**Kick-off memo: brushless planetary gearmotor for mobile robots**

Our mobile-robot customers need one compact, inline gearmotor for driven wheels and slow joints. They now buy motor and gearbox separately and align them themselves. We plan 3,000 a year, at a factory cost of no more than €170.

**Rating**
- 24 V DC, 150 W at the motor, 20:1, 150 rpm at the output. The customers' controllers are already set to that ratio.
- At least 8 N m continuously, and 20 N m for 2 s when starting. The gearing must stand 30 N m.
- 680 N across the shaft at the middle of the key, and 340 N along it either way. Output bearings must last 10,000 h at 150 rpm under the full side load.
- Backlash below 15 arcmin.

**Interfaces**
- The machine has a 55 H7 bore for a 2 mm high pilot, and four M5 screws on a 70 mm circle.
- Pulleys and couplings need a 14 h7 shaft, 25 mm long, with a 5 x 5 x 20 key to DIN 6885 and an M5 thread in its end.
- The customer's driver has three phases, 30 A for 2 s, and 5 V Hall inputs. It needs at least 400 position steps per output turn. Power and signal plugs must not be interchangeable.
- The machine has its own brake.

**Space and surroundings**
- No more than 175 mm behind the mounting face, inside a 75 mm square centred on the shaft, cables excepted. No more than 2.5 kg.
- Air up to 40 °C, IP54. The unit is bolted to an aluminium plate of at least 250 x 250 x 6 mm, which may serve as its heat sink.

**Service**
- A technician must be able to change the motor with hand tools, without opening the greased gears.

Processes and suppliers are open.

The designer's answer:

## What the ratings mean inside

At 20:1 the motor runs at 3,000 rpm. 150 W at that speed is 0.48 N m. With 92% assumed for the gears, the output gets 0.48 × 20 × 0.92 = 8.8 N m. A motor peak of 1.43 N m gives 26 N m. The gears are sized for 30 N m.

## Why two stages share one ring

In a single 20:1 stage the sun is 1/19 of the ring. Three planets then have a pitch radius of 0.47 of the ring's, but their centres are only 0.91 apart, so they collide. Two stages of 5:1 and 4:1 avoid this.

Both use one ring of 72 teeth, module 0.6. The input stage has an 18-tooth sun and 27-tooth planets; the output stage has 24 and 24. Separate rings would allow separate modules, but the cost aim favours one broaching operation and one part. The 4:1 stage goes last because its sun is larger: 30 N m puts 7.5 / (3 × 0.0072) = 347 N on each tooth contact, against 370 N with the 18-tooth sun there.

Over 13 mm of face width, 347 N gives about 915 MPa between sun and planet, so these are hobbed from 16MnCr5 and case-hardened. The ring's hollow flanks see only about 530 MPa. It can stay 42CrMo4 at 30 HRC, broached after toughening, with no later quench to distort it. That also serves the cost aim.

Each mesh has 0.026 mm of play and each planet 0.01 mm on its needles. The output stage gives 0.036 / 14.4 rad = 8.6 arcmin. The input stage adds 9.2 / 4 = 2.3. The sum is 11 arcmin.

## Holding 680 N on the shaft

Two 17 mm bearings side by side in the flange would have centres 10 mm apart. The front one would carry 680 × 30.5 / 10 = 2,070 N and last about 2,700 h. Spreading them by the 18 mm of spare length would pass, with 680 × 48.5 / 28 = 1,180 N and about 14,700 h, but would use up all the room and leave the planets overhung.

Instead the bearings straddle the output carrier, 35.2 mm apart. The front 6003 carries 680 × 55.7 / 35.2 = 1,080 N. With a 6 kN rating that is about 19,000 h. The rear 16004 carries 396 N.

The carrier is a cage in one piece with the shaft, turned from toughened 42CrMo4 and milled open by three windows. Each 5 mm pin is held at both ends. At 30 N m it carries 694 N and bends to about 120 MPa; overhung, it would reach 415 MPa and tilt its planet. The first carrier's pins see only 185 N, so that carrier is a plain turned disc with overhung pins.

A pull on the shaft goes through the 6003's stop ring into the flange. A push goes through the 16004 into a snap ring in the ring gear. That bearing sits on ground tooth tips, which centres the cage in the gear.

## A motor that comes off without opening the gears

The shortest layout presses the first sun onto the motor shaft, but removing the motor would then open the gearbox. The length limit allows a separate hub. It carries the sun, runs in its own sealed 6904, and grips the 8 mm motor shaft with a slit collet. A collar with one M5 screw closes the collet. At 6.5 N m on the screw it should hold about 12 N m, against 1.5 N m needed; this is to be tested.

A threaded port in the adapter gives access to the screw, and a notch lets a blade lever the motor off. A circlip keeps the loosened collar under the port.

The price is a rotor line in three bearings. Close registers of 44 and 38.1 mm, cut true to the bearing seats, should usually keep the hub within about 0.03 mm of the motor's axis. The tolerances allow about 0.09 mm; what that puts on the three bearings must be worked out before release.

## Poles, turns and heat

Three Hall latches give three steps per pole. Six poles would give 18 × 20 = 360 steps per output turn, too few. Eight give 480. Twelve slots suit eight poles with one coil per tooth. The magnets lie in two rows turned by 7.5°, half the 15° cogging period, so that the rows oppose each other.

With 23 turns per tooth in delta, the motor should give 0.059 N m/A, so 8.5 A makes 0.50 N m. At 3,000 rpm it generates 0.059 × 314 = 18.5 V. Thirty turns would generate 24 V and leave nothing to drive current.

A tube round the stator would fit the space, but would add a part and a joint for heat to cross. The welded, painted stack of M400-50A sheets is therefore its own housing. Losses are about 21 W in copper, 5 W in iron and 12 W in gears. The plate's two faces, 0.125 m² at 10 W/m²K, rise about 30 K. The winding is estimated at about 95 °C, within class F's 155 °C.

## Bar for the gearbox, castings for the motor ends

Flange, input housing and adapter are essentially round, so they are turned from 6061 bar, without tooling. The two shields have hollows, ribs and scooped corners that would take long milling. At 3,000 of each a year they are die-cast in A380, with draft, and with stock where registers and bearing seats are turned.

One PA6-GF30 moulding insulates both stack ends, so one tool serves 6,000 pieces. Its posts also carry the Hall board. Rotor shaft, core, hub and collar are turned steel. The planet pins are hardened 100Cr6, because the needles run on them.

Bearings, needle cages, clips, shims, magnets, screws and plugs are bought.

## Two leads through one notch

The phase lead has three 1 mm² cores, the signal lead five of 0.14 mm². Both pass through an NBR grommet in the rear shield and are soldered to the Hall board. Three pins join the board to the winding. Nothing is fixed to the rear shield, so it closes last. A three-way and a five-way keyed plug cannot be swapped.

## Building it from the front

1. Weld, line, wind and varnish the stator; build the rotor; set both into the front shield; solder board and leads to the stator; close the motor with the rear shield and four tie bolts.
2. Press the second sun's pilot bearing into the cage. Slide washers and planets into the cage windows, press in the pins, then press on the 16004.
3. Press the 6003 into the flange and the shaft into it. Add the ring gear and the rear snap ring.
4. Add the first carrier, its planets, the retaining disc and a picked shim.
5. Fit the input housing with hub and sun, then collar and adapter.
6. Bolt on the motor, tighten the clamp through the port and plug it.

For service, remove the plug, turn the output until the clamp screw appears, loosen it, and take out four M4 screws.

## Check against the brief

- **Ratio and speed:** 20:1 met (5 × 4); 150 rpm under load to be tested.
- **150 W and 8 N m continuous:** 8.8 N m calculated; power and temperature to be tested.
- **20 N m starting:** 26 N m calculated; to be tested. At full speed 24 V allows only about 11 N m.
- **30 N m on the gearing:** flanks at 915 MPa of about 1,500 (case-hardened) and 530 of about 750 (ring), roots at 347 / (13 × 0.6) × 4.2 = 187 MPa of about 600; to be proof-tested.
- **Side load and life:** met, 19,000 h of 10,000 at the worse bearing; the 14 mm shaft bends to 680 × 12.5 / 269 = 32 MPa, or about 100 with notches, against some 300 in fatigue.
- **340 N axially:** met both ways, against about 800 N (a quarter of the 6003's static rating; the 16004 takes more); the shaft floats slightly between its stops.
- **Backlash:** 11 arcmin calculated; to be tested. Planets and suns are hobbed to size before hardening, so distortion counts against it.
- **Position steps:** met, 480 against 400.
- **Machine, shaft and plug interfaces:** met: 55 h7 pilot, 2 mm high; four 5.5 mm holes on 70 mm; 14 h7 shaft, 25 mm long, with 5 x 5 x 20 key and M5 thread; three-way and five-way plugs.
- **Driver:** three phases and 5 V Hall signals met; about 26 A of 30 A at the peak, to be tested.
- **Space:** met, 157 mm of 175 behind the face and at most 34 mm of 37.5 to any side of the axis, at the grommet; the adapter's corners also lie inside the square.
- **Mass:** met, about 2.2 kg of 2.5.
- **IP54:** to be tested, above all at the stack and the grommet. The housing joints have no sealant in the model yet; it must be chosen first.
- **Motor change:** met, with two hex keys and a blade; the hub's sealed 6904 stays in and keeps the gears closed.
- **€170:** not costed; parts and assembly must be priced before release. The shared ring, its unquenched teeth, the cast shields and the common insulator serve it.

Two further weak spots remain. There is no temperature sensor, so the winding relies on the driver's current limit. This stays open: customers must be asked whether their drivers also limit heating over time; if not, the winding needs a thermistor. The case may pass 80 °C and the plate may reach 40 + 30 = 70 °C, so safety to the touch is missed: before release a guard on the machine must cover both wherever people can touch them; a warning won't stop a burn. A cover for a 250 mm plate can't lie inside the unit's 75 mm square, so its shape, fixings and air openings have to be worked out with the machine's builder, who knows which sides hands can reach. The guard slows the air, so the temperatures have to be tested with it on. The model doesn't have this guard yet.

design.py (build123d, millimetres) builds the pieces and their assembly, and ends with product, the parts list, where each made piece names the folder of its shop programs. Its other words: bodies: what moves as one, the first standing still; joins: how the copies of a body hold; joints: a tree, each at 0 in the pose drawn; flexible: thin and springy; couples: gears, screws, belts and cables; cables: drawn only; order: each copy with the way it comes from, and how far; show: about six seconds of the product at work; stands: false if it is held, hung or bolted down; mounted: what a wall, door or bench holds; planet: wheels on a carrier; in_place: wound, tied or threaded where it sits; carries: the load of its use; yearly: how many are made in a year; spec: the ratings, loads, sizes and flows of such a product; drives: what moves each axis; tools: tool points with their payload; tolerances: datums, sizes and fits that matter, by piece. Part 1 of 2:

FILE: design.py
"""Brushless planetary gearmotor, 60 frame: 24 V, 150 W, two stages, 20:1, 150 rpm.

Every piece is built about its own Z axis, which points from the output shaft to the motor.
The X_ stations run along that axis from the mounting face.
"""

import math

from build123d import *


# ---------------------------------------------------------------- fits and fasteners
LEAD = 0.5  # lead-in of seats, spigots and shaft ends
EDGE = 0.2  # broken edge
SLIP = 0.05  # play of a spigot in its recess
SEAT = 0.008  # a ground seat is this much tight (k5), or free where it must slide (g5)
TIGHT = 0.02  # interference of outer rings (N7), planet pins, dowels, key and first sun
PRESS = 0.03  # interference of the second sun and the rotor core
PITCH = {3: 0.5, 4: 0.7, 5: 0.8, 8: 1.25}  # ISO metric coarse
TAP_DRILL = {3: 2.5, 4: 3.3, 5: 4.2, 8: 6.8}
CLEAR = {3: 3.4, 4: 4.5, 5: 5.5}  # ISO 273, medium
CAP_HEAD = {3: (5.5, 2.5), 4: (7, 3), 5: (8.5, 4)}  # ISO 4762: head diameter, key
M3_SINK_D = 6  # counterbore of the hidden M3 heads
DOWEL_D, DOWEL_L, DOWEL_IN = 3, 8, 5  # clocking dowels and their pressed length
DOWEL_PLAY = 0.03  # of a dowel's free end

# Ball bearings to ISO 15: bore, outside, width, outside of the inner ring.
OUTPUT_BEARING = (17, 35, 10, 22)  # 6003 NR
CARRIER_BEARING = (20, 42, 8, 27.2)  # 16004
PILOT_BEARING = (6, 13, 5, 8.2)  # 686
INPUT_BEARING = (20, 37, 9, 25.5)  # 6904
FRONT_BEARING = (10, 26, 8, 15.1)  # 6000
REAR_BEARING = (8, 19, 6, 11.5)  # 698
SEAL_D, SEAL_SUNK = 32, 0.3
STOP_RING_D, STOP_RING_T, STOP_RING_Z = 39.7, 1.1, 7  # ISO 464, in the output bearing's outer ring

# ---------------------------------------------------------------- outside of the gearbox
SQUARE, CORNER_D, BARREL_D = 62, 83, 61
AXIS_HEIGHT = SQUARE / 2
PILOT_D, PILOT_H = 55, 2  # h7, centres the unit in its machine
PLATE_T, NECK_D, BAND_W = 7, 59, 3
MOUNT_PCD, MOUNT_HOLE = 70, CLEAR[5]  # four corner holes for M5 screws
FACE_SCREWS, FACE_PCD, FACE_SINK_D, FACE_SINK_Z = 8, 54, 6.5, 4
FLANGE_L, RING_L, HOUSING_L, ADAPTER_L = 22.5, 32.5, 19.5, 21
X_RING = FLANGE_L
X_HOUSING = X_RING + RING_L
X_ADAPTER = X_HOUSING + HOUSING_L
X_MOTOR = X_ADAPTER + ADAPTER_L
PORT_THREAD, PORT_MOUTH, PORT_OFFSET, PORT_Z = 8, 9, 10, 7  # over the clamp screw
PORT_DEEP, PLUG_SUNK, PLUG_L = 13.5, 5, 6
PRY_W, PRY_DEEP, PRY_OFFSET, PRY_REACH = 6, 2.5, -14, 6  # notch to lever the motor off

# ---------------------------------------------------------------- registers between the housings
SPIGOT_D, SPIGOT_H, SPIGOT_PLAY = 48, 5, 0.02  # ring gear into flange (H7/g6)
STEP_D, STEP_PLAY = 58, 0.01  # ring gear into input housing (H7/g6), which centres the first sun in the teeth
NOSE_D, NOSE_H = 44, 2  # input housing into adapter
LINE_PLAY = 0.01  # of that spigot and the motor's pilot (H7/g7), which line up the hub's bearing with the rotor's
RUN_OUT = 0.022  # of these registers and the seats that they carry, turned in one chucking or on a centring plug
SPIGOT_GAP, SEAM_GAP = 0.3, 0.1  # only the faces under the screws bear
REAR_PCD, REAR_DOWEL_AT = 52, 22.5  # screws of input housing and adapter
REAR_SINK, RING_THREAD, HOUSING_THREAD, MOTOR_THREAD = 4, 8.5, 9, 9.5  # depths

# ---------------------------------------------------------------- output shaft
SHAFT_D, SHAFT_L, SHAFT_OUT = 14, 25, 28  # h7, takes a pulley or coupling
END_THREAD, END_SINK_D = 5, 6  # draws a pulley on
END_THREAD_L = 12
KEY_W, KEY_L, KEY_DEEP = 5, 20, 3  # DIN 6885 A 5 x 5
KEY_Z = -SHAFT_OUT + SHAFT_L / 2
OUTPUT_TURN = -30  # where the key points
SNAP_GROOVE, SNAP_D, SNAP_T = 16.4, 19.9, 1.2  # snap ring SW 17
COLLAR_D, COLLAR_T = 21, 1.5  # the shaft's shoulder
STOP_BORE = 40  # its floor takes a pull on the shaft from the stop ring
PUSH_GROOVE, PUSH_CLIP_W, PUSH_CLIP_T, PUSH_LAND = 42.9, 2.3, 1.5, 1.2  # snap ring SB 42 behind the 16004 takes a push
CARRIER_ROOM_D = 42  # in the flange
X_OUTPUT_CARRIER = OUTPUT_BEARING[2] + COLLAR_T

# ---------------------------------------------------------------- gearing
MODULE, PRESSURE_ANGLE, PLANETS, RING_TEETH = 0.6, 20, 3, 72
THINNING = 0.013  # off each tooth; with the needles' play, 11 arcmin of backlash at the output
RING_BORE = 42.3  # tips shortened to clear the planets' root fillets
RING_ROOT = MODULE * (RING_TEETH + 2.5)
FIRST_SUN_TEETH, INPUT_PLANET_TEETH, INPUT_W, INPUT_BORE = 18, 27, 8, 8
SECOND_SUN_TEETH, OUTPUT_PLANET_TEETH, OUTPUT_W, OUTPUT_BORE = 24, 24, 13, 9
INPUT_ORBIT = MODULE * (FIRST_SUN_TEETH + INPUT_PLANET_TEETH) / 2
OUTPUT_ORBIT = MODULE * (SECOND_SUN_TEETH + OUTPUT_PLANET_TEETH) / 2
INPUT_RATIO = 1 + RING_TEETH / FIRST_SUN_TEETH
OUTPUT_RATIO = 1 + RING_TEETH / SECOND_SUN_TEETH
PIN_D = 5  # h5, the inner race of the needle cages K5x9x13 and K5x8x8
WASHER_D, WASHER_HOLE, WASHER_T = 11, 5.1, 0.8  # thicker than all the end play, so they stay on the pins
DISC_D, DISC_HOLE, DISC_T = 41.8, 16.5, 0.8  # retains the input planets
STAGE_SHIM = (42, 30, 0.5)  # DIN 988, made up from 0.2 to 0.7 to leave the first carrier free with the shaft pushed in
FLOAT = 0.1  # end play at each running face
NEEDLE_PLAY = 0.01  # of a planet on its needles (G6)
FIRST_CARRIER_D, FIRST_CARRIER_T = 37, 5  # turns inside the snap ring
SECOND_SHANK, SUN_BOSS_D, SUN_BOSS_H, SUN_PILOT_L = 10, 8, 0.4, 4.5
SECOND_SUN_W, SUN_NECK_D = 15, 12.5
FIRST_SUN_GAP, FIRST_SUN_W, FIRST_SHANK_L, FIRST_KNURL_L = 0.6, 10.6, 8.5, 4

# The output carrier is a cage that holds each pin at both ends. Its two bearings straddle it, 35 mm apart: 680 N on the
# key's middle puts 1080 N on the 6003 (20 000 h at 150 rpm) and moves the planets by less than 0.01 mm
OUTPUT_CARRIER_D, FRONT_CHEEK_T, REAR_CHEEK_T, SUN_ROOM_D = 40, 5.4, 4, 16.5
WINDOW_W, WINDOW_R, WINDOW_FLOOR = 19, 3.5, 4  # each planet goes in from the side
PIN_FLOOR, PIN_VENT_D = 1, 3  # what an output pin is pressed against
PIN_DRILL, UNREAMED, PIN_NOSE = 4.8, 0.5, 1  # its tapered nose passes the reamer's run-out
JOURNAL_SHOULDER_D, CARRIER_GAP = 22, 0.5  # keeps both carriers off the 16004's outer ring
WINDOW_L = 2 * WASHER_T + OUTPUT_W + 2 * FLOAT
X_OUTPUT_STAGE = X_OUTPUT_CARRIER + FRONT_CHEEK_T
X_CAGE_END = X_OUTPUT_STAGE + WINDOW_L + REAR_CHEEK_T
X_CARRIER_BEARING = X_CAGE_END + CARRIER_GAP
X_SHAFT_END = X_CARRIER_BEARING + CARRIER_BEARING[2]
X_FIRST_CARRIER = X_SHAFT_END + CARRIER_GAP
X_INPUT_STAGE = X_FIRST_CARRIER + FIRST_CARRIER_T
X_INPUT_DISC = X_INPUT_STAGE + 2 * WASHER_T + INPUT_W + 2 * FLOAT
X_STAGE_END = X_INPUT_DISC + DISC_T + STAGE_SHIM[2]
X_HUB = X_INPUT_STAGE + FIRST_SUN_GAP + FIRST_SUN_W
SECOND_SUN_L = X_FIRST_CARRIER - X_OUTPUT_STAGE
STEP_H = X_STAGE_END - X_HOUSING  # the ring gear's bore centres the disc and the shim
OUTPUT_PIN_L = X_CAGE_END - X_OUTPUT_CARRIER - PIN_FLOOR - 2 * FLOAT
INPUT_PIN_L = X_INPUT_DISC - X_FIRST_CARRIER - 2 * FLOAT  # pressed through the first carrier onto a flat anvil

# ---------------------------------------------------------------- input hub and clamp
HUB_GROOVE, HUB_LAND, HUB_CLIP_T = 19, 1.5, 1.2  # DIN 471, 20 x 1.2
BORE_GROOVE, BORE_CLIP_T = 39, 1.5  # DIN 472, 37 x 1.5
GROOVE_PLAY = 0.1
HUB_SHOULDER_D, HUB_SHOULDER_T, HUB_NECK_D, COLLET_D, COLLET_SLIT = 24, 1.5, 14, 12, 1
HOUSING_WALL_D = 31
CLAMP_D, CLAMP_W, CLAMP_SLIT, CLAMP_SEAT, CLAMP_SINK_D = 32, 12, 1.5, 5, 9
CLAMP_THREAD, CLAMP_SCREW_L = 5, 12  # at 6.5 N m the collet holds 12 N m
COLLET_GROOVE, COLLET_CLIP_T, COLLET_LAND = 11.5, 1, 1.2  # DIN 471, 12 x 1: keeps the loosened collar under the port
BALANCE_D, BALANCE_R, BALANCE_AT = 5.5, 11.5, (162, 229)  # make up for slit and counterbore
X_INPUT_BEARING = X_HUB + HUB_LAND + HUB_CLIP_T
X_BORE_CLIP = X_INPUT_BEARING + INPUT_BEARING[2]
X_CLAMP = X_ADAPTER + PORT_Z - CLAMP_W / 2
X_COLLET_CLIP = X_CLAMP + CLAMP_W + GROOVE_PLAY
HUB_L = X_COLLET_CLIP + COLLET_CLIP_T + COLLET_LAND - X_HUB
SLIT_L = X_HUB + HUB_L - X_BORE_CLIP - HUB_SHOULDER_T - LEAD

# ---------------------------------------------------------------- motor frame
FRAME, FRAME_R, FRAME_T, MOTOR_PCD = 60, 5, 6.5, 70
SCOOP, SCOOP_R, EAR_R = 19, 5, 2  # the corners are scooped out behind the four screws
FRONT_L, STACK_L, REAR_L = 15, 27, 19.5
REGISTER_D, REGISTER_H = 67, 0.9  # the shields' ears centre on the stack's two end sheets
X_STACK = X_MOTOR + FRONT_L
X_REAR = X_STACK + STACK_L
MOTOR_PILOT_D, MOTOR_PILOT_H, MOTOR_SHAFT_D, MOTOR_SHAFT_OUT = 38.1, 2, 8, 25
TIE_X, TIE_Y, TIE_THREAD, TIE_SINK = 14.2, 25.4, 8, 3.2  # four tie bolts
OUTER_DRAFT, INNER_DRAFT, CAST_STOCK, CAST_R = 1.2, 3, 0.5, 1  # die casting
ROOM_D, ROOM_X, ROOM_Y, ROOM_R = 52.6, 54, 32, 3  # the hollow of both shields
FRONT_FLOOR, FRONT_SEAT_Z, FRONT_BOSS_D, FRONT_HOLE = 3.5, 0.5, 32, 18
REAR_FLOOR, REAR_BOSS_D, REAR_BOSS_Z = 17, 25, 10.6
RIB_W, RIB_H, RIB_R = 2.5, 3, 0.6
LOCK_WASHER_T = 1.2  # DIN 7980, drawn pressed flat

# ---------------------------------------------------------------- stator
SHEET_T, WELD_GROOVE_W, WELD_GROOVE_DEEP, WELD_GROOVE_AT = 0.5, 2, 0.6, 10
SLOTS, STATOR_BORE, SLOT_IN, SLOT_OUT, TOOTH_W, SLOT_MOUTH = 12, 28, 30.4, 52, 4, 2.2
LINER_T, LINER_GAP = 0.25, 0.02  # slot paper
CHEEK_T, CHEEK_LAP, TONGUE_L = 1, 0.3, 2  # the slot insulator laps over the paper's edge
FENCE_H, FENCE_D, FENCE_T, TAB_R, TAB_T = 3.5, 51.4, 1, 15.1, 1.1  # it fences the coils in
POST_X, POST_Y, POST_D = 23.4, 12.4, 5.4  # four posts in the corners of the shield's hollow
GUARD_D, GUARD_FROM, GUARD_DRAFT = 3.5, 26, 0.5  # a wall between each terminal and the shield
PILLAR_D, PEG_D, PEG_H, PEG_PLAY = 3.4, 2, 2, 0.1  # the fourth post keys the Hall board
TERMINAL_D, TERMINAL_L, TERMINAL_HOLE = 1, 10, 1.15
# Each tooth has 23 turns of 0.75 mm wire (9 A/mm2), and four coils in series make each branch of a delta: 0.059 N m/A,
# 0.21 ohm and 0.37 mH between leads. At 24 V and 3000 rpm that gives up to 0.6 N m, hot or cold
COIL_IN, COIL_OUT, COIL_HOLE = 15.8, FENCE_D / 2 - FENCE_T - 0.05, TOOTH_W + 2 * CHEEK_LAP + 0.04
WIRE_D, NEEDLE_LANE = 0.75, 1.7  # the lane stays free down each slot for the winder's 1.5 mm needle
LINK_R, LINK_PITCH = 19.6, 1.3  # where the wires run from coil to coil
FENCE_TOP = CHEEK_T + FENCE_H

# ---------------------------------------------------------------- rotor and Hall board
POLES, ROTOR_D, CORE_D, CORE_BORE, CORE_LIP_D, CORE_LIP_T = 8, 27, 21.4, 12, 23, 1
MAGNET_ARC, MAGNET_L, GLUE = 40, STACK_L / 2, 0.05
SKEW = 180 / math.lcm(SLOTS, POLES)  # between the two rows of magnets, whose cogging then cancels
ROTOR_COLLAR_D, SENSE_BORE, SENSE_T, SENSE_GAP = 14, 10, 3, 3  # the disc clears the board's parts over the rotor's end float
WAVE_D, WAVE_HOLE, WAVE_T, WAVE_ROOM, WAVE_FREE = 18.6, 14.5, 0.2, 0.6, 1.1  # 16 N of preload
MOTOR_SHIM = (19, 13, 0.3)  # DIN 988, picked from 0.1 to 0.6 to suit the stack's height
BOARD_D, BOARD_HOLE, BOARD_T, BOARD_Z, BOARD_EAR_R = 49, 20, 1.6, 8.5, 2.3
# U, V and W, 120 electrical degrees apart: each latch switches with the voltage from its phase to the next
HALL_R, HALLS_AT = 12.6, (97.5, 217.5, 337.5)
PHASE_PADS, PHASE_HOLE = [(19.5, 5.5), (13, 14.5), (19.5, -0.5)], 1.75  # for the cores U, V and W
PAD_X, PAD_Y, PAD_PITCH = -3, -17.5, 3.7  # the row of five wire holes
X_ROTOR = X_MOTOR - MOTOR_SHAFT_OUT
X_FRONT_BEARING = X_MOTOR + FRONT_SEAT_Z
X_SENSE = X_REAR + BOARD_Z - SENSE_GAP - SENSE_T
X_WAVE = X_REAR + REAR_FLOOR - MOTOR_SHIM[2] - WAVE_ROOM
X_REAR_BEARING = X_WAVE - REAR_BEARING[2]

# ---------------------------------------------------------------- leads
NOTCH_W, NOTCH_H, NOTCH_R, GROMMET_LIP, INNER_LIP_T = 19, 11.5, 3, 1.2, 0.8
SQUEEZE = 0.3  # on every side of the grommet and round each lead: 12 to 25 % of its webs
BOOT_W, BOOT_H, BOOT_L = 18, 9, 3  # lengthens the grommet's grip on the sheaths
PHASE_D, PHASE_Y, SENSOR_D, SENSOR_Y, LEAD_Z = 6.2, 4.2, 4.2, -5, 6.5
PHASE_PLUG_AT, SENSOR_PLUG_AT = (90, 59, 0), (62, 48, 0)
LEAD_RUN = 28
PHASE_PLUG, SENSOR_PLUG = (14, 20, 10), (15, 8, 6)  # width, length, height


# ================================================================ contours and sketches
def stepped(start, *runs, bore=False):
    """A contour [(diameter, z), ...] of runs (diameter, to z, chamfer); each outer corner is chamfered."""
    inward = 2 if bore else -2
    points = []
    for k, (d, end, corner) in enumerate(runs):
        free = [not 0 <= n < len(runs) or (runs[n][0] - d) * inward > 0 for n in (k - 1, k + 1)]
        points += [(d + inward * corner, start), (d, start + corner)] if corner and free[0] else [(d, start)]
        points += [(d, end - corner), (d + inward * corner, end)] if corner and free[1] else [(d, end)]
        start = end
    return [point for point, before in zip(points, [None, *points]) if not before or math.dist(point, before) > 1e-6]


def half_section(outside, bore=None):
    """The sketch that a turned piece is revolved from."""
    bore = bore or [(0, outside[0][1]), (0, outside[-1][1])]
    with BuildSketch(Plane.XZ) as sketch:
        Polygon(*[(d / 2, z) for d, z in outside + bore[::-1]], align=None)
    return sketch.sketch


def polar(radius, angle):
    return radius * math.cos(math.radians(angle)), radius * math.sin(math.radians(angle))


def circle_of(pcd, count, start=0):
    return [polar(pcd / 2, start + k * 360 / count) for k in range(count)]


def facing_front(z, points):
    """Places for holes that are drilled from a front face toward the motor."""
    return [Location((x, y, z), (180, 0, 0)) for x, y in points]


def facing_rear(z, points):
    return [Location((x, y, z)) for x, y in points]


def drill_depth(thread, depth):
    return depth + 3.5 * PITCH[thread]


def tapped(thread, depth):
    """The sizes of a blind tapped hole, as CounterBoreHole takes them."""
    return TAP_DRILL[thread] / 2, thread / 2, depth, drill_depth(thread, depth)


def tip_diameter(teeth):
    return MODULE * (teeth + 2)


def half_tooth(teeth, radius, thinning):
    """Half the angle that an involute tooth takes up at this radius."""
    alpha = math.radians(PRESSURE_ANGLE)
    roll = math.acos(min(1, MODULE * teeth / 2 * math.cos(alpha) / radius))
    thickness = math.pi * MODULE / 2 - thinning
    return math.degrees(thickness / (MODULE * teeth) + math.tan(alpha) - alpha - math.tan(roll) + roll)


def toothed(teeth, root=None, tip=None, thinning=THINNING):
    """An involute outline with a tooth on +X and fully rounded roots."""
    root, tip = (root or MODULE * (teeth - 2.5)) / 2, (tip or tip_diameter(teeth)) / 2
    foot = max(root, MODULE * teeth / 2 * math.cos(math.radians(PRESSURE_ANGLE)))
    flank = [(r, half_tooth(teeth, r, thinning)) for r in (foot, (foot + tip) / 2, tip)]
    step = 360 / teeth
    with BuildLine() as tooth:
        ThreePointArc(*[polar(r, -a) for r, a in flank])
        ThreePointArc(polar(tip, -flank[-1][1]), (tip, 0), polar(*flank[-1]))
        ThreePointArc(*[polar(r, a) for r, a in flank[::-1]])
        ThreePointArc(polar(*flank[0]), polar(root, step / 2), polar(foot, step - flank[0][1]))
    return Face(Wire([edge.rotate(Axis.Z, k * step) for k in range(teeth) for edge in tooth.edges()]))


def motor_outline():
    """The square of stack and shields, with its four scooped corners."""
    with BuildSketch() as sketch:
        Rectangle(FRAME, 2 * SCOOP)
        Rectangle(2 * SCOOP, FRAME)
        fillet(sketch.vertices().group_by(lambda v: round(math.hypot(v.X, v.Y)))[0], SCOOP_R)
        fillet(sketch.vertices().group_by(lambda v: round(math.hypot(v.X, v.Y)))[-1], EAR_R)
    return sketch.sketch


def shield_room():
    """The hollow of a shield at its mouth: round for the coils, and cored out between the tie bolts."""
    with BuildSketch() as sketch:
        Circle(ROOM_D / 2)
        RectangleRounded(ROOM_X, ROOM_Y, ROOM_R)
        fillet([v for v in sketch.vertices() if abs(math.hypot(v.X, v.Y) - ROOM_D / 2) < 0.01 and v.Y**2 > 1], ROOM_R)
    return sketch.sketch


def slots(inset=0, inner=SLOT_IN):
    """The twelve winding slots, narrowed by inset at the teeth and at the yoke."""
    with BuildSketch() as sketch:
        Circle(SLOT_OUT / 2 - inset)
        Circle(inner / 2, mode=Mode.SUBTRACT)
        with PolarLocations(SLOT_OUT / 2, SLOTS):
            Rectangle(SLOT_OUT, TOOTH_W + 2 * inset, mode=Mode.SUBTRACT)
        fillet([v for v in sketch.vertices() if math.hypot(v.X, v.Y) > COIL_OUT], LEAD)
    return sketch.sketch


FACE_HOLES = circle_of(FACE_PCD, FACE_SCREWS, 180 / FACE_SCREWS)
MOUNT_HOLES = circle_of(MOUNT_PCD, 4, 45)
HOUSING_HOLES = circle_of(REAR_PCD, 4)
ADAPTER_HOLES = circle_of(REAR_PCD, 4, 45)
MOTOR_HOLES = circle_of(MOTOR_PCD, 4, 45)
TIE_HOLES = [(TIE_X, TIE_Y), (-TIE_X, TIE_Y), (-TIE_X, -TIE_Y), (TIE_X, -TIE_Y)]
OUTPUT_PINS = circle_of(2 * OUTPUT_ORBIT, PLANETS)
INPUT_PINS = circle_of(2 * INPUT_ORBIT, PLANETS)
BALANCE_HOLES = [polar(BALANCE_R, a) for a in BALANCE_AT]
TERMINALS = [(POST_X, POST_Y), (-POST_X, POST_Y), (POST_X, -POST_Y)]  # U, V, W
PEG = (-POST_X, -POST_Y)
FRONT_DOWEL = [polar(FACE_PCD / 2, 0)]
REAR_DOWEL = [polar(REAR_PCD / 2, REAR_DOWEL_AT)]

# ================================================================ gearbox housings
FLANGE_OUTSIDE = [
    *stepped(-PILOT_H, (PILOT_D, 0, 0.3), (CORNER_D, PLATE_T, EDGE), (NECK_D, FLANGE_L - BAND_W - 1, 0)),
    (BARREL_D, FLANGE_L - BAND_W),
    *stepped(FLANGE_L - BAND_W, (BARREL_D, FLANGE_L, EDGE))[2:],
]
FLANGE_BORE = stepped(
    -PILOT_H,
    (OUTPUT_BEARING[1] - TIGHT, STOP_RING_Z, LEAD),
    (STOP_BORE, X_OUTPUT_CARRIER - CARRIER_GAP, LEAD),
    (CARRIER_ROOM_D, FLANGE_L - SPIGOT_H - SPIGOT_GAP, EDGE),
    (SPIGOT_D, FLANGE_L, 0.3),
    bore=True,
)


def groove(d, z, width, to):
    """The section of a circlip groove, from its floor to the diameter that it opens on."""
    return half_section([(d, z), (d, z + width)], [(to, z), (to, z + width)])


def make_output_flange():
    with BuildPart() as flange:
        revolve(half_section(FLANGE_OUTSIDE, FLANGE_BORE), Axis.Z)
        Box(SQUARE, SQUARE, 4 * FLANGE_L, mode=Mode.INTERSECT)
        with Locations(facing_front(0, MOUNT_HOLES)):
            Hole(MOUNT_HOLE / 2, PLATE_T)
        with Locations(facing_front(-PILOT_H, FACE_HOLES)):
            CounterBoreHole(CLEAR[3] / 2, FACE_SINK_D / 2, PILOT_H + FACE_SINK_Z)
        with Locations(facing_rear(FLANGE_L, FRONT_DOWEL)):
            Hole((DOWEL_D + DOWEL_PLAY) / 2, DOWEL_IN)
    return flange.part


RING_END = RING_L + STEP_H
RING_GROOVE = (PUSH_GROOVE, X_SHAFT_END - X_RING, PUSH_CLIP_T + GROOVE_PLAY)  # diameter, from z, width
RING_SEAT = (X_CAGE_END - X_RING - CARRIER_GAP, RING_GROOVE[1] + RING_GROOVE[2] + PUSH_LAND)  # from z, to z
RING_OUTSIDE = stepped(
    -SPIGOT_H,
    (SPIGOT_D - SPIGOT_PLAY, 0, LEAD),
    (BARREL_D, RING_L - SEAM_GAP, EDGE),
    (STEP_D - STEP_PLAY, RING_END, LEAD),
)
RING_INSIDE = stepped(
    -SPIGOT_H,
    (RING_BORE, RING_SEAT[0], 0.3),
    (CARRIER_BEARING[1], RING_SEAT[1], (RING_BORE - CARRIER_BEARING[1]) / 2),
    (RING_BORE, RING_END, EDGE),
    bore=True,
)


def make_ring_gear():
    """Between the two stages its tips are ground to a sliding seat (H6) for the 16004, which centres the cage in the teeth."""
    with BuildPart() as ring:
        revolve(half_section(RING_OUTSIDE, RING_INSIDE), Axis.Z)
        revolve(groove(*RING_GROOVE, CARRIER_BEARING[1]), Axis.Z, mode=Mode.SUBTRACT)
        gaps = toothed(RING_TEETH, RING_BORE - 3 * EDGE, RING_ROOT, -THINNING)
        extrude(gaps, RING_END, both=True, mode=Mode.SUBTRACT)
        with Locations(facing_front(0, FACE_HOLES), facing_rear(RING_END, HOUSING_HOLES)):
            CounterBoreHole(*tapped(3, RING_THREAD))
        with Locations(facing_front(0, FRONT_DOWEL), facing_rear(RING_END, REAR_DOWEL)):
            Hole((DOWEL_D - TIGHT) / 2, DOWEL_IN)
    return ring.part


HOUSING_OUTSIDE = stepped(0, (BARREL_D, HOUSING_L, EDGE), (NOSE_D - LINE_PLAY, HOUSING_L + NOSE_H, LEAD))
HOUSING_BORE = stepped(
    0,
    (STEP_D, STEP_H, LEAD),
    (HOUSING_WALL_D, X_INPUT_BEARING - X_HOUSING, EDGE),
    (INPUT_BEARING[1], HOUSING_L + NOSE_H, LEAD),
    bore=True,
)
HOUSING_GROOVE = (BORE_GROOVE, X_BORE_CLIP - X_HOUSING, BORE_CLIP_T + GROOVE_PLAY)


def make_input_housing():
    with BuildPart() as housing:
        revolve(half_section(HOUSING_OUTSIDE, HOUSING_BORE), Axis.Z)
        revolve(groove(*HOUSING_GROOVE, INPUT_BEARING[1]), Axis.Z, mode=Mode.SUBTRACT)
        with Locations(facing_rear(HOUSING_L, HOUSING_HOLES)):
            CounterBoreHole(CLEAR[3] / 2, M3_SINK_D / 2, REAR_SINK)
        with Locations(facing_rear(HOUSING_L, ADAPTER_HOLES)):
            CounterBoreHole(*tapped(3, HOUSING_THREAD))
        with Locations(facing_rear(HOUSING_L, REAR_DOWEL)):
            Hole((DOWEL_D + DOWEL_PLAY) / 2)
    return housing.part


ADAPTER_OUTSIDE = [
    (BARREL_D, 0),
    (CORNER_D, (CORNER_D - BARREL_D) / 2),
    (CORNER_D, ADAPTER_L - EDGE),
    (CORNER_D - 2 * EDGE, ADAPTER_L),
]
ADAPTER_BORE = stepped(0, (NOSE_D, NOSE_H + SPIGOT_GAP, 0.3), (MOTOR_PILOT_D, ADAPTER_L, LEAD), bore=True)


def make_adapter():
    with BuildPart() as adapter:
        revolve(half_section(ADAPTER_OUTSIDE, ADAPTER_BORE), Axis.Z)
        Box(SQUARE, SQUARE, 4 * ADAPTER_L, mode=Mode.INTERSECT)
        with Locations(facing_rear(ADAPTER_L, ADAPTER_HOLES)):
            CounterBoreHole(CLEAR[3] / 2, M3_SINK_D / 2, REAR_SINK)
        with Locations(facing_rear(ADAPTER_L, MOTOR_HOLES)):
            CounterBoreHole(*tapped(4, MOTOR_THREAD))
        with Locations(facing_front(0, REAR_DOWEL)):
            Hole((DOWEL_D - TIGHT) / 2, DOWEL_IN)
        with Locations(Plane((PORT_OFFSET, SQUARE / 2, PORT_Z), z_dir=(0, 1, 0))):
            Hole(TAP_DRILL[PORT_THREAD] / 2, SQUARE / 2 - PORT_OFFSET)
            CounterSinkHole(PORT_THREAD / 2, PORT_MOUTH / 2, PORT_DEEP, 90)
        with BuildSketch(Plane.XY.offset(ADAPTER_L)), Locations((PRY_OFFSET, SQUARE / 2)):
            SlotOverall(2 * PRY_REACH, PRY_W, rotation=90)
        extrude(amount=-PRY_DEEP, mode=Mode.SUBTRACT)
    return adapter.part


# ================================================================ gear train
SHAFT_OUTSIDE = stepped(
    -SHAFT_OUT,
    (SHAFT_D, SHAFT_L - SHAFT_OUT, LEAD),
    (OUTPUT_BEARING[0] + SEAT, OUTPUT_BEARING[2], 0.3),
    (COLLAR_D, X_OUTPUT_CARRIER, 0),
    (OUTPUT_CARRIER_D, X_CAGE_END, LEAD),
    (JOURNAL_SHOULDER_D, X_CARRIER_BEARING, 0),
    (CARRIER_BEARING[0] + SEAT, X_SHAFT_END, 0.3),
)
SHAFT_POCKET = stepped(
    X_OUTPUT_STAGE - PILOT_BEARING[2] - LEAD,
    (PILOT_BEARING[1] - 2, X_OUTPUT_STAGE - PILOT_BEARING[2], 0),
    (PILOT_BEARING[1] - SEAT, X_OUTPUT_STAGE, 0.3),
    (SUN_ROOM_D, X_SHAFT_END, 0.3),
    bore=True,
)
SHAFT_GROOVE = (SNAP_GROOVE, -SNAP_T - GROOVE_PLAY, SNAP_T + GROOVE_PLAY)


def make_output_shaft():
    """Shaft and output carrier in one piece; the second sun comes in through its rear journal."""
    with BuildPart() as shaft:
        revolve(half_section(SHAFT_OUTSIDE), Axis.Z)
        revolve(half_section(SHAFT_POCKET), Axis.Z, mode=Mode.SUBTRACT)
        revolve(groove(*SHAFT_GROOVE, COLLAR_D), Axis.Z, mode=Mode.SUBTRACT)
        with Locations(facing_front(-SHAFT_OUT, [(0, 0)])):
            CounterBoreHole(*tapped(END_THREAD, END_THREAD_L))
            CounterSinkHole(END_THREAD / 2, END_SINK_D / 2, END_THREAD_L, 90)
        cage_l = X_CAGE_END - X_OUTPUT_CARRIER
        with Locations(facing_rear(X_CAGE_END, OUTPUT_PINS)):
            Hole((PIN_D - TIGHT) / 2, cage_l - PIN_FLOOR - UNREAMED)
            Hole(PIN_DRILL / 2, cage_l - PIN_FLOOR)
            Hole(PIN_VENT_D / 2, cage_l)
        for k in range(PLANETS):
            floor = Plane.YZ.rotated((0, 0, k * 360 / PLANETS)).offset(WINDOW_FLOOR)
            with BuildSketch(floor), Locations((0, X_OUTPUT_STAGE + WINDOW_L / 2)):
                RectangleRounded(WINDOW_W, WINDOW_L, WINDOW_R)
            extrude(amount=OUTPUT_CARRIER_D / 2, mode=Mode.SUBTRACT)
        with BuildSketch(Plane.YZ.offset(SHAFT_D / 2)), Locations((0, KEY_Z)):
            SlotOverall(KEY_L, KEY_W - TIGHT, rotation=90)
        extrude(amount=-KEY_DEEP, mode=Mode.SUBTRACT)
    return shaft.part


def planet_blank(teeth, width, bore):
    return stepped(0, (tip_diameter(teeth), width, EDGE)), stepped(0, (bore + NEEDLE_PLAY, width, 0.3), bore=True)


def planet(teeth, width, bore):
    """The bore is the needles' outer race."""
    with BuildPart() as gear:
        revolve(half_section(*planet_blank(teeth, width, bore)), Axis.Z)
        extrude(toothed(teeth, tip=tip_diameter(teeth) + EDGE), width, mode=Mode.INTERSECT)
    return gear.part


def make_output_planet():
    return planet(OUTPUT_PLANET_TEETH, OUTPUT_W, OUTPUT_BORE)


def make_input_planet():
    return planet(INPUT_PLANET_TEETH, INPUT_W, INPUT_BORE)


INPUT_PIN_OUTSIDE = stepped(0, (PIN_D, INPUT_PIN_L, 0.3))
OUTPUT_PIN_OUTSIDE = [(PIN_D - 0.6, 0), (PIN_D, PIN_NOSE), *stepped(0, (PIN_D, OUTPUT_PIN_L, 0.3))[2:]]


def planet_pin(outside):
    """The pin is the needles' inner race."""
    with BuildPart() as pin:
        revolve(half_section(outside), Axis.Z)
    return pin.part


def make_output_pin():
    return planet_pin(OUTPUT_PIN_OUTSIDE)


def make_input_pin():
    return planet_pin(INPUT_PIN_OUTSIDE)


def flat_ring(outside, hole, thickness):
    with BuildPart() as ring:
        with BuildSketch():
            Circle(outside / 2)
            Circle(hole / 2, mode=Mode.SUBTRACT)
        extrude(amount=thickness)
    return ring.part


def make_thrust_washer():
    return flat_ring(WASHER_D, WASHER_HOLE, WASHER_T)


def make_retaining_disc():
    return flat_ring(DISC_D, DISC_HOLE, DISC_T)


CARRIER_OUTSIDE = stepped(0, (FIRST_CARRIER_D, FIRST_CARRIER_T, LEAD))
CARRIER_BORE = stepped(0, (SECOND_SHANK, FIRST_CARRIER_T, 0.3), bore=True)


def make_first_carrier():
    with BuildPart() as carrier:
        revolve(half_section(CARRIER_OUTSIDE, CARRIER_BORE), Axis.Z)
        with Locations(facing_rear(FIRST_CARRIER_T, INPUT_PINS)):
            Hole((PIN_D - TIGHT) / 2)
    return carrier.part


SECOND_SUN_OUTSIDE = stepped(
    -SUN_PILOT_L,
    (PILOT_BEARING[0] - SEAT, 0, LEAD),
    (SUN_BOSS_D, SUN_BOSS_H, 0),
    (tip_diameter(SECOND_SUN_TEETH), SUN_BOSS_H + SECOND_SUN_W, EDGE),
    (SUN_NECK_D, SECOND_SUN_L, 0),
    (SECOND_SHANK + PRESS, SECOND_SUN_L + FIRST_CARRIER_T, 0.3),
)
FIRST_SUN_OUTSIDE = stepped(
    -FIRST_SUN_W,
    (tip_diameter(FIRST_SUN_TEETH), 0, EDGE),
    (MOTOR_SHAFT_D + TIGHT, FIRST_SHANK_L, LEAD),
)


def sun(outside, teeth):
    """A pinion with a knurled shank, which stays below its roots."""
    start, end = outside[0][1], outside[-1][1]
    with BuildPart() as gear:
        revolve(half_section(outside), Axis.Z)
        cutter = Plane.XY.offset(start) * toothed(teeth, tip=tip_diameter(teeth) + EDGE)
        extrude(cutter, end - start, mode=Mode.INTERSECT)
    return gear.part


def make_second_sun():
    return sun(SECOND_SUN_OUTSIDE, SECOND_SUN_TEETH)


def make_first_sun():
    return sun(FIRST_SUN_OUTSIDE, FIRST_SUN_TEETH)


HUB_OUTSIDE = stepped(
    0,
    (INPUT_BEARING[0] + SEAT, X_BORE_CLIP - X_HUB, 0.3),
    (HUB_SHOULDER_D, X_BORE_CLIP + HUB_SHOULDER_T - X_HUB, EDGE),
    (HUB_NECK_D, X_CLAMP - X_HUB, 0),
    (COLLET_D - SEAT, HUB_L, 0.3),
)
HUB_BORE = stepped(0, (MOTOR_SHAFT_D, HUB_L, LEAD), bore=True)
HUB_CLIP_GROOVE = (HUB_GROOVE, HUB_LAND - GROOVE_PLAY, HUB_CLIP_T + GROOVE_PLAY)
COLLET_CLIP_GROOVE = (COLLET_GROOVE, X_COLLET_CLIP - GROOVE_PLAY - X_HUB, COLLET_CLIP_T + GROOVE_PLAY)


def make_input_hub():
    """One bore takes the first sun in front and the motor shaft in the slit collet behind."""
    with BuildPart() as hub:
        revolve(half_section(HUB_OUTSIDE, HUB_BORE), Axis.Z)
        for sizes in (HUB_CLIP_GROOVE, COLLET_CLIP_GROOVE):
            revolve(groove(*sizes, HUB_SHOULDER_D), Axis.Z, mode=Mode.SUBTRACT)
        with Locations((0, 0, HUB_L)):
            Box(HUB_SHOULDER_D, COLLET_SLIT, 2 * SLIT_L, mode=Mode.SUBTRACT)
    return hub.part


CLAMP_OUTSIDE = stepped(0, (CLAMP_D, CLAMP_W, LEAD))
CLAMP_BORE = stepped(0, (COLLET_D, CLAMP_W, 0.3), bore=True)


def make_clamp_collar():
    with BuildPart() as collar:
        revolve(half_section(CLAMP_OUTSIDE, CLAMP_BORE), Axis.Z)
        seat = Plane((PORT_OFFSET, CLAMP_SEAT, CLAMP_W / 2), x_dir=(1, 0, 0), z_dir=(0, 1, 0))
        with BuildSketch(seat):
            SlotCenterPoint((CLAMP_SINK_D, 0), (0, 0), CLAMP_SINK_D)
        extrude(amount=CLAMP_D / 2, mode=Mode.SUBTRACT)
        with Locations(seat):
            CounterBoreHole(CLAMP_THREAD / 2, CLEAR[CLAMP_THREAD] / 2, CLAMP_SEAT)
        Box(CLAMP_D, CLAMP_SLIT, CLAMP_W, align=(Align.MIN, Align.CENTER, Align.MIN), mode=Mode.SUBTRACT)
        with Locations(facing_rear(CLAMP_W, BALANCE_HOLES)):
            Hole(BALANCE_D / 2)
    return collar.part


# ================================================================ motor shields
def cone(d, z0, z1, angle=INNER_DRAFT):
    """The section of a cast boss or core: d across at z0, narrowing toward z1."""
    return half_section([(d, z0), (d - 2 * abs(z1 - z0) * math.tan(math.radians(angle)), z1)])


def drafted(outline, z0, z1, angle=INNER_DRAFT):
    """A cast wall, rib or hollow: it has this outline at z0 and narrows toward z1."""
    base = Plane((0, 0, z0), z_dir=(0, 0, z1 - z0))
    with BuildPart() as prism:
        extrude(Pos(0, 0, z0) * outline, abs(z1 - z0), dir=base.z_dir)
        draft(prism.faces().filter_by(Plane.XY, reverse=True), base, angle)
    return prism.part


def ribs():
    with BuildSketch() as sketch, PolarLocations(0, 2, angular_range=180):
        Rectangle(ROOM_X + 1, RIB_W)
    return sketch.sketch


def rib_roots(shield, floor):
    """The inside corners where the ribs meet the floor, the bosses and the wall."""
    near = shield.edges(Select.LAST).filter_by_position(Axis.Z, floor - RIB_H - 0.01, floor + RIB_H + 0.01)
    return [edge for edge in near if min(abs(edge.center().X), abs(edge.center().Y)) < RIB_W / 2 + 0.01 and edge.is_interior]


def floor_edges(part, z):
    return part.faces().filter_by(Plane.XY).filter_by_position(Axis.Z, z - 0.01, z + 0.01).edges()


def register(mouth, floor):
    """The recess in a shield that takes the end of the stack, from its mouth inward."""
    lead = math.copysign(0.3, floor - mouth)
    return [(REGISTER_D + 2 * abs(lead), mouth), (REGISTER_D, mouth + lead), (REGISTER_D, floor), (ROOM_D - 2, floor)]


def front_shield_casting():
    """As it leaves the die, with stock on the faces that are turned."""
    mouth = FRONT_L + REGISTER_H + CAST_STOCK
    boss_top = FRONT_SEAT_Z + FRONT_BEARING[2]
    with BuildSketch() as flange:
        RectangleRounded(FRAME, FRAME, FRAME_R)
    with BuildPart() as shield:
        add(drafted(motor_outline(), -CAST_STOCK, mouth, OUTER_DRAFT))
        add(drafted(flange.sketch, -CAST_STOCK, FRAME_T, OUTER_DRAFT))
        revolve(cone(MOTOR_PILOT_D + 3 * CAST_STOCK, -CAST_STOCK, -MOTOR_PILOT_H - CAST_STOCK), Axis.Z)
        fillet(floor_edges(shield, -CAST_STOCK).sort_by(SortBy.LENGTH)[-1], RIB_R)
        revolve(cone(REGISTER_D - 2 * CAST_STOCK, mouth, FRONT_L + CAST_STOCK), Axis.Z, mode=Mode.SUBTRACT)
        add(drafted(shield_room(), FRONT_L + CAST_STOCK, FRONT_FLOOR), mode=Mode.SUBTRACT)
        revolve(cone(FRONT_BOSS_D, FRONT_FLOOR, boss_top), Axis.Z)
        fillet(floor_edges(shield, FRONT_FLOOR), CAST_R)
        add(drafted(ribs(), FRONT_FLOOR, FRONT_FLOOR + RIB_H))
        fillet(rib_roots(shield, FRONT_FLOOR), RIB_R)
        revolve(cone(FRONT_BEARING[1] - CAST_STOCK, boss_top, FRONT_SEAT_Z + CAST_STOCK), Axis.Z, mode=Mode.SUBTRACT)
        fillet(floor_edges(shield, FRONT_SEAT_Z + CAST_STOCK), RIB_R)
        revolve(cone(FRONT_HOLE - CAST_STOCK, FRONT_FLOOR, -FRONT_FLOOR), Axis.Z, mode=Mode.SUBTRACT)
    return shield.part


FRONT_FACE = stepped(-MOTOR_PILOT_H, (MOTOR_PILOT_D - LINE_PLAY, 0, LEAD), (2 * FRAME, 1, 0))[:-1]
FRONT_BORE = stepped(
    -MOTOR_PILOT_H,
    (FRONT_HOLE, FRONT_SEAT_Z, 0),
    (FRONT_BEARING[1], FRONT_SEAT_Z + FRONT_BEARING[2], LEAD),
    bore=True,
)


def make_front_shield():
    top = FRONT_L + REGISTER_H
    with BuildPart() as shield:
        add(front_shield_casting())
        revolve(half_section([*FRONT_FACE, (2 * FRAME, top)]), Axis.Z, mode=Mode.INTERSECT)
        revolve(half_section(FRONT_BORE), Axis.Z, mode=Mode.SUBTRACT)
        revolve(half_section(register(top, FRONT_L)), Axis.Z, mode=Mode.SUBTRACT)
        with Locations(facing_rear(FRAME_T, MOTOR_HOLES)):
            Hole(CLEAR[4] / 2, FRAME_T)
        with Locations(facing_rear(FRONT_L, TIE_HOLES)):
            CounterBoreHole(*tapped(3, TIE_THREAD))
    return shield.part


def notch_outline(grown=0):
    """The grommet's seat, seen from outside: a U with draft, open toward the stack."""
    start = -REGISTER_H - CAST_STOCK
    with BuildSketch() as sketch:
        with Locations((0, start)):
            Trapezoid(NOTCH_W + 2 * grown, NOTCH_H + grown - start, 90 - INNER_DRAFT, align=(Align.CENTER, Align.MIN))
        fillet(sketch.vertices().group_by(Axis.Y)[-1], NOTCH_R + grown)
    return sketch.sketch


def rear_shield_skin():
    with BuildPart() as skin:
        add(drafted(motor_outline(), -REGISTER_H - CAST_STOCK, REAR_L, OUTER_DRAFT))
        fillet(skin.edges().group_by(Axis.Z)[-1], CAST_R)
    return skin.part


def rear_shield_casting():
    """As it leaves the die, with stock on the faces that are turned."""
    with BuildPart() as shield:
        add(rear_shield_skin())
        revolve(cone(REGISTER_D - 2 * CAST_STOCK, -REGISTER_H - CAST_STOCK, -CAST_STOCK), Axis.Z, mode=Mode.SUBTRACT)
        add(drafted(shield_room(), -CAST_STOCK, REAR_FLOOR), mode=Mode.SUBTRACT)
        revolve(cone(REAR_BOSS_D, REAR_FLOOR, REAR_BOSS_Z), Axis.Z)
        fillet(floor_edges(shield, REAR_FLOOR), CAST_R)
        add(drafted(ribs(), REAR_FLOOR, REAR_FLOOR - RIB_H))
        fillet(rib_roots(shield, REAR_FLOOR), RIB_R)
        revolve(cone(REAR_BEARING[1] - CAST_STOCK, REAR_BOSS_Z, REAR_FLOOR - CAST_STOCK), Axis.Z, mode=Mode.SUBTRACT)
        fillet(floor_edges(shield, REAR_FLOOR - CAST_STOCK), RIB_R)
        extrude(Plane.YZ.offset(POST_X) * notch_outline(), FRAME / 2, mode=Mode.SUBTRACT)
    return shield.part


REAR_BORE = stepped(REAR_BOSS_Z, (REAR_BEARING[1], REAR_FLOOR, LEAD), (0, REAR_L, 0), bore=True)[:3]


def make_rear_shield():
    with BuildPart() as shield:
        add(rear_shield_casting())
        split(bisect_by=Plane.XY.offset(-REGISTER_H))
        revolve(half_section(register(-REGISTER_H, 0)), Axis.Z, mode=Mode.SUBTRACT)
        revolve(half_section(REAR_BORE), Axis.Z, mode=Mode.SUBTRACT)
        with Locations(facing_rear(REAR_L, TIE_HOLES)):
            CounterBoreHole(CLEAR[3] / 2, M3_SINK_D / 2, TIE_SINK)
    return shield.part


def make_grommet():
    """Drawn free. Its groove takes the rear shield's wall on three sides, and the stack presses it shut on the leads."""
    inside, outside = ROOM_X / 2 - NOTCH_H / 2 * math.tan(math.radians(INNER_DRAFT)), FRAME / 2 - EDGE
    with BuildPart() as grommet:
        extrude(Plane.YZ.offset(inside) * notch_outline(SQUEEZE), outside - inside)
        extrude(Plane.YZ.offset(inside) * notch_outline(GROMMET_LIP), -INNER_LIP_T)
        extrude(Plane.YZ.offset(outside) * notch_outline(GROMMET_LIP), GROMMET_LIP)
        split(bisect_by=Plane.XY.offset(-SQUEEZE))
        with BuildSketch(Plane.YZ.offset(outside + GROMMET_LIP)), Locations((0, LEAD_Z)):
            SlotOverall(BOOT_W, BOOT_H)
        extrude(amount=BOOT_L)
        for y, d in ((PHASE_Y, PHASE_D), (SENSOR_Y, SENSOR_D)):
            with Locations(Plane.YZ.offset(outside + GROMMET_LIP + BOOT_L) * Pos(y, LEAD_Z)):
                Hole(d / 2 - SQUEEZE)
    return grommet.part


# ================================================================ stator
def lamination_outline(end=False):
    """The end sheets lose their ears, which leaves the round register for the shields."""
    with BuildSketch() as sketch:
        add(motor_outline())
        if end:
            Circle((REGISTER_D - SLIP) / 2, mode=Mode.INTERSECT)
        with PolarLocations(FRAME / 2, 4), GridLocations(0, 2 * WELD_GROOVE_AT, 1, 2):
            RectangleRounded(2 * WELD_GROOVE_DEEP, WELD_GROOVE_W, 0.3, mode=Mode.SUBTRACT)
    return sketch.sketch

def slot_punches():
    with BuildSketch() as sketch:
        add(slots())
        with PolarLocations((STATOR_BORE + SLOT_IN) / 4, SLOTS, 180 / SLOTS):
            Rectangle(SLOT_IN - STATOR_BORE, SLOT_MOUTH)
    return sketch.sketch


def lamination(end):
    with BuildPart() as sheet:
        extrude(lamination_outline(end), SHEET_T)
        extrude(slot_punches(), SHEET_T, mode=Mode.SUBTRACT)
        with Locations((0, 0, SHEET_T)):
            Hole(STATOR_BORE / 2)
            with Locations(TIE_HOLES):
                Hole(CLEAR[3] / 2)
    return sheet.part


def make_stator_lamination():
    return lamination(end=False)


def make_end_lamination():
    return lamination(end=True)


def make_slot_liner():
    """Paper folded round one slot, and open at its mouth."""
    middle = Axis((0, 0, 0), (*polar(1, 180 / SLOTS), 0))
    outer, inner = (slots(inset, SLOT_IN + 2 * inset).faces().sort_by(middle)[-1] for inset in (LINER_GAP, LINER_GAP + LINER_T))
    with BuildPart() as liner:
        with BuildSketch():
            add(outer)
            add(inner, mode=Mode.SUBTRACT)
            Rectangle(2 * COIL_IN, SLOT_MOUTH, rotation=180 / SLOTS, mode=Mode.SUBTRACT)
        extrude(amount=STACK_L)
    return liner.part


def terminal_guard():
    """A cup's wall round a terminal, from the stack's end to the Hall board."""
    with BuildPart() as guard:
        revolve(cone(POST_D, 0, BOARD_Z, GUARD_DRAFT), Axis.Z)
        flare = 2 * (BOARD_Z - FENCE_TOP) * math.tan(math.radians(GUARD_DRAFT))
        revolve(cone(GUARD_D + flare, BOARD_Z, FENCE_TOP, GUARD_DRAFT), Axis.Z, mode=Mode.SUBTRACT)
        with Locations((0, 0, FENCE_TOP)):
            Hole(TERMINAL_D / 2 + GLUE, FENCE_H)
    return guard.part


def make_slot_insulator():
    """A cheek on the stack's end, with a tongue in each slot, fences for the coils, and the posts that carry the Hall board."""
    fence_in, guard = FENCE_D - 2 * FENCE_T, terminal_guard()
    with BuildPart() as insulator:
        for x, y in TERMINALS:
            add(Pos(x, y) * guard)
        revolve(cone(2 * GUARD_FROM + 0.1, BOARD_Z, FENCE_TOP, GUARD_DRAFT), Axis.Z, mode=Mode.SUBTRACT)
        pillar = Axis((*PEG, 0), (0, 0, 1))
        revolve(Pos(PEG) * cone(PILLAR_D, 0, BOARD_Z, GUARD_DRAFT), pillar)
        revolve(Pos(PEG) * half_section(stepped(CHEEK_T, (PEG_D, BOARD_Z + PEG_H, 0.3))), pillar)
        Cylinder(fence_in / 2, 2 * REAR_L, mode=Mode.SUBTRACT)
        add(flat_ring(FENCE_D, fence_in, FENCE_TOP))
        with BuildSketch():
            Circle(FENCE_D / 2)
            Circle(TAB_R - TAB_T / 2, mode=Mode.SUBTRACT)
            add(slots(CHEEK_LAP, STATOR_BORE), mode=Mode.SUBTRACT)
        extrude(amount=CHEEK_T)
        with BuildSketch(Plane.XY.offset(CHEEK_T)), PolarLocations(TAB_R, SLOTS):
            Rectangle(TAB_T, TOOTH_W)
        extrude(amount=FENCE_H)
        with BuildSketch():
            add(slots(CHEEK_LAP))
            Circle(fence_in / 2, mode=Mode.SUBTRACT)
        extrude(amount=-TONGUE_L)
    return insulator.part


def coil_depth(radius):
    """A coil fills its half of the slot up to the needle's lane, so it thins toward the bore."""
    return radius * math.tan(math.pi / SLOTS) - NEEDLE_LANE / 2 / math.cos(math.pi / SLOTS) - COIL_HOLE / 2


def make_coil():
    """One tooth's winding, round the tooth on +X; its turns are drawn as one body"""
    width, length = COIL_HOLE, STACK_L + 2 * CHEEK_T
    with BuildPart() as coil:
        for x in (COIL_IN, COIL_OUT):
            t = coil_depth(x)
            with BuildSketch(Plane.YZ.offset(x)):
                RectangleRounded(width + 2 * t, length + 2 * t, t + EDGE)
        loft(ruled=True)
        Cylinder(COIL_OUT - LINER_GAP, 2 * length, mode=Mode.INTERSECT)
        with BuildSketch(Plane.YZ):
            Rectangle(width, length)
        extrude(amount=COIL_OUT, mode=Mode.SUBTRACT)
    return coil.part


# ================================================================ rotor and Hall board
ROTOR_OUTSIDE = stepped(
    0,
    (MOTOR_SHAFT_D - SEAT, MOTOR_SHAFT_OUT - 1, LEAD),
    (FRONT_BEARING[0] + SEAT, X_FRONT_BEARING + FRONT_BEARING[2] - X_ROTOR, 0.3),
    (ROTOR_COLLAR_D, X_STACK - CORE_LIP_T - X_ROTOR, EDGE),
    (CORE_BORE + PRESS, X_SENSE - X_ROTOR, 0.3),
    (SENSE_BORE - 2 * GLUE, X_REAR_BEARING - X_ROTOR, 0.3),
    (REAR_BEARING[0] + SEAT, X_WAVE - X_ROTOR, 0.3),
)
CORE_OUTSIDE = stepped(-CORE_LIP_T, (CORE_LIP_D, 0, 0), (CORE_D, STACK_L, 0.3))
CORE_INSIDE = stepped(-CORE_LIP_T, (CORE_BORE, STACK_L, LEAD), bore=True)


def make_rotor_shaft():
    with BuildPart() as shaft:
        revolve(half_section(ROTOR_OUTSIDE), Axis.Z)
    return shaft.part


def make_rotor_core():
    """The magnets' back iron, with a lip that they are laid against."""
    with BuildPart() as core:
        revolve(half_section(CORE_OUTSIDE, CORE_INSIDE), Axis.Z)
    return core.part


def make_magnet():
    with BuildPart() as magnet:
        revolve(groove(ROTOR_D, 0, MAGNET_L, CORE_D + 2 * GLUE), Axis.Z, MAGNET_ARC)
    return magnet.part


def board_outline():
    """Round, with an ear on each post."""
    with BuildSketch() as sketch:
        Circle(BOARD_D / 2)
        RectangleRounded(2 * (POST_X + BOARD_EAR_R), 2 * (POST_Y + BOARD_EAR_R), BOARD_EAR_R)
        fillet([v for v in sketch.vertices() if abs(math.hypot(v.X, v.Y) - BOARD_D / 2) < 0.01 and v.Y**2 > 1], BOARD_EAR_R)
    return sketch.sketch


def make_hall_board():
    """It lies face down on the stator's posts, whose peg and pins fix the timing; it also takes the phases to their pins."""
    with BuildPart() as board:
        extrude(board_outline(), BOARD_T)
        with Locations((0, 0, BOARD_T)):
            Hole(BOARD_HOLE / 2)
            for holes, d in ((TERMINALS, TERMINAL_HOLE), (PHASE_PADS, PHASE_HOLE), ([PEG], PEG_D + PEG_PLAY)):
                with Locations([(x, -y) for x, y in holes]):
                    Hole(d / 2)
    return board.part


# ================================================================ bought parts
def make_cap_screw(thread, length):
    head, key = CAP_HEAD[thread]
    with BuildPart() as screw:
        revolve(half_section(stepped(-length, (thread, 0, 0.12 * thread), (head, thread, 0.1 * thread))), Axis.Z)
        with BuildSketch(Plane.XY.offset(thread)):
            RegularPolygon(key / 2, 6, major_radius=False)
        extrude(amount=-0.55 * thread, mode=Mode.SUBTRACT)
    return screw.part


def make_port_plug():
    with BuildPart() as plug:
        revolve(half_section(stepped(-PLUG_L, (PORT_THREAD, 0, 0.6))), Axis.Z)
        with BuildSketch():
            RegularPolygon(PORT_THREAD / 4, 6, major_radius=False)
        extrude(amount=-0.4 * PLUG_L, mode=Mode.SUBTRACT)
    return plug.part


def make_pin(d, length):
    with BuildPart() as pin:
        revolve(half_section(stepped(0, (d, length, d / 10))), Axis.Z)
    return pin.part


def make_key():
    with BuildPart() as key:
        with BuildSketch(Plane.YZ):
            SlotOverall(KEY_L, KEY_W, rotation=90)
        extrude(amount=KEY_W)
    return key.part


def make_inner_ring(bore, outside, width, land):
    with BuildPart() as ring:
        revolve(half_section(stepped(0, (land, width, 0)), stepped(0, (bore, width, 0.3), bore=True)), Axis.Z)
    return ring.part


def make_outer_ring(bore, outside, width, land):
    """With its balls and seals, which lie a little below the faces."""
    rim = outside - (outside - bore) / 4
    inside = stepped(0, (rim, SEAL_SUNK, 0), (land + FLOAT, width - SEAL_SUNK, 0), (rim, width, 0), bore=True)
    with BuildPart() as ring:
        revolve(half_section(stepped(0, (outside, width, 0.3)), inside), Axis.Z)
    return ring.part


def make_output_outer_ring():
    """With the stop ring that it is sold with."""
    _, outside, width, _ = OUTPUT_BEARING
    with BuildPart() as ring:
        revolve(half_section(stepped(0, (outside, width, 0.3)), stepped(0, (SEAL_D, width, 0))), Axis.Z)
        revolve(groove(STOP_RING_D, STOP_RING_Z, STOP_RING_T, outside), Axis.Z)
    return ring.part


def make_output_seals():
    """Both seals of the output bearing, with the balls between them."""
    width, land = OUTPUT_BEARING[2] - 2 * SEAL_SUNK, OUTPUT_BEARING[3] + FLOAT
    with BuildPart() as seals:
        revolve(groove(SEAL_D, 0, width, land), Axis.Z)
        for z in (0, width - EDGE):
            revolve(groove(SEAL_D - 0.8, z, EDGE, SEAL_D - 1.6), Axis.Z, mode=Mode.SUBTRACT)
            revolve(groove(land + 1.6, z, EDGE, land + 0.8), Axis.Z, mode=Mode.SUBTRACT)
    return seals.part


def make_open_ring(outside, hole, thickness, gap, eyes=None):
    """A snap ring or lock washer, open on +X; a circlip has two eyes at this radius."""
    with BuildPart() as ring:
        with BuildSketch():
            Circle(outside / 2)
            Circle(hole / 2, mode=Mode.SUBTRACT)
            Rectangle(outside, gap, align=(Align.MIN, Align.CENTER), mode=Mode.SUBTRACT)
            if eyes:
                with Locations((eyes, 0)), GridLocations(0, gap + 4, 1, 2):
                    Circle(2)
                    Circle(1, mode=Mode.SUBTRACT)
        extrude(amount=thickness)
    return ring.part


def make_wave_washer():
    """Three waves, drawn at their free height."""
    swing = (WAVE_FREE - WAVE_T) / 2
    rims = [
        Edge.make_spline([(*polar(d / 2, a), swing * math.cos(math.radians(3 * a))) for a in range(0, 360, 15)], periodic=True)
        for d in (WAVE_D, WAVE_HOLE)
    ]
    with BuildPart() as washer:
        add(Solid.extrude(Face.make_surface_from_curves(*rims), (0, 0, WAVE_T)))
    return washer.part


def make_plug(width, length, height, ways):
    """A crimp housing with a cavity for each core and a rib that keys it."""
    with BuildPart() as plug:
        Box(width, length, height, align=(Align.CENTER, Align.MIN, Align.MIN))
        with Locations((0, length, height)):
            Box(2, length / 2, 1.5, align=(Align.CENTER, Align.MAX, Align.MIN))
        cavity = 0.6 * width / ways
        with Locations((0, length, height / 2)), GridLocations(0.85 * width / ways, 0, ways, 1):
            Box(cavity, length, cavity, mode=Mode.SUBTRACT)
    return plug.part


# ================================================================ places
def at(x, turn=0, offset=(0, 0)):
    """A piece's place on the axis at station x: its Z along the product's x, its X toward +y."""
    return Plane.YZ.location * Pos(0, AXIS_HEIGHT, x) * Rot(0, 0, turn) * Pos(*offset)


def around(x, holes, turn=0):
    return [at(x, turn, hole) for hole in holes]


def on_pins(x, orbit, turn):
    """Three places on a carrier's pins, each with its X pointing outward."""
    return [at(x, turn + k * 360 / PLANETS, (orbit, 0)) for k in range(PLANETS)]


def output_pins(z):
    return on_pins(X_OUTPUT_STAGE + z, OUTPUT_ORBIT, OUTPUT_TURN)


def input_pins(z):
    return on_pins(X_INPUT_STAGE + z, INPUT_ORBIT, 0)


FLIP = Rot(180, 0, 0)
UPRIGHT = Rot(-90, 0, 0)
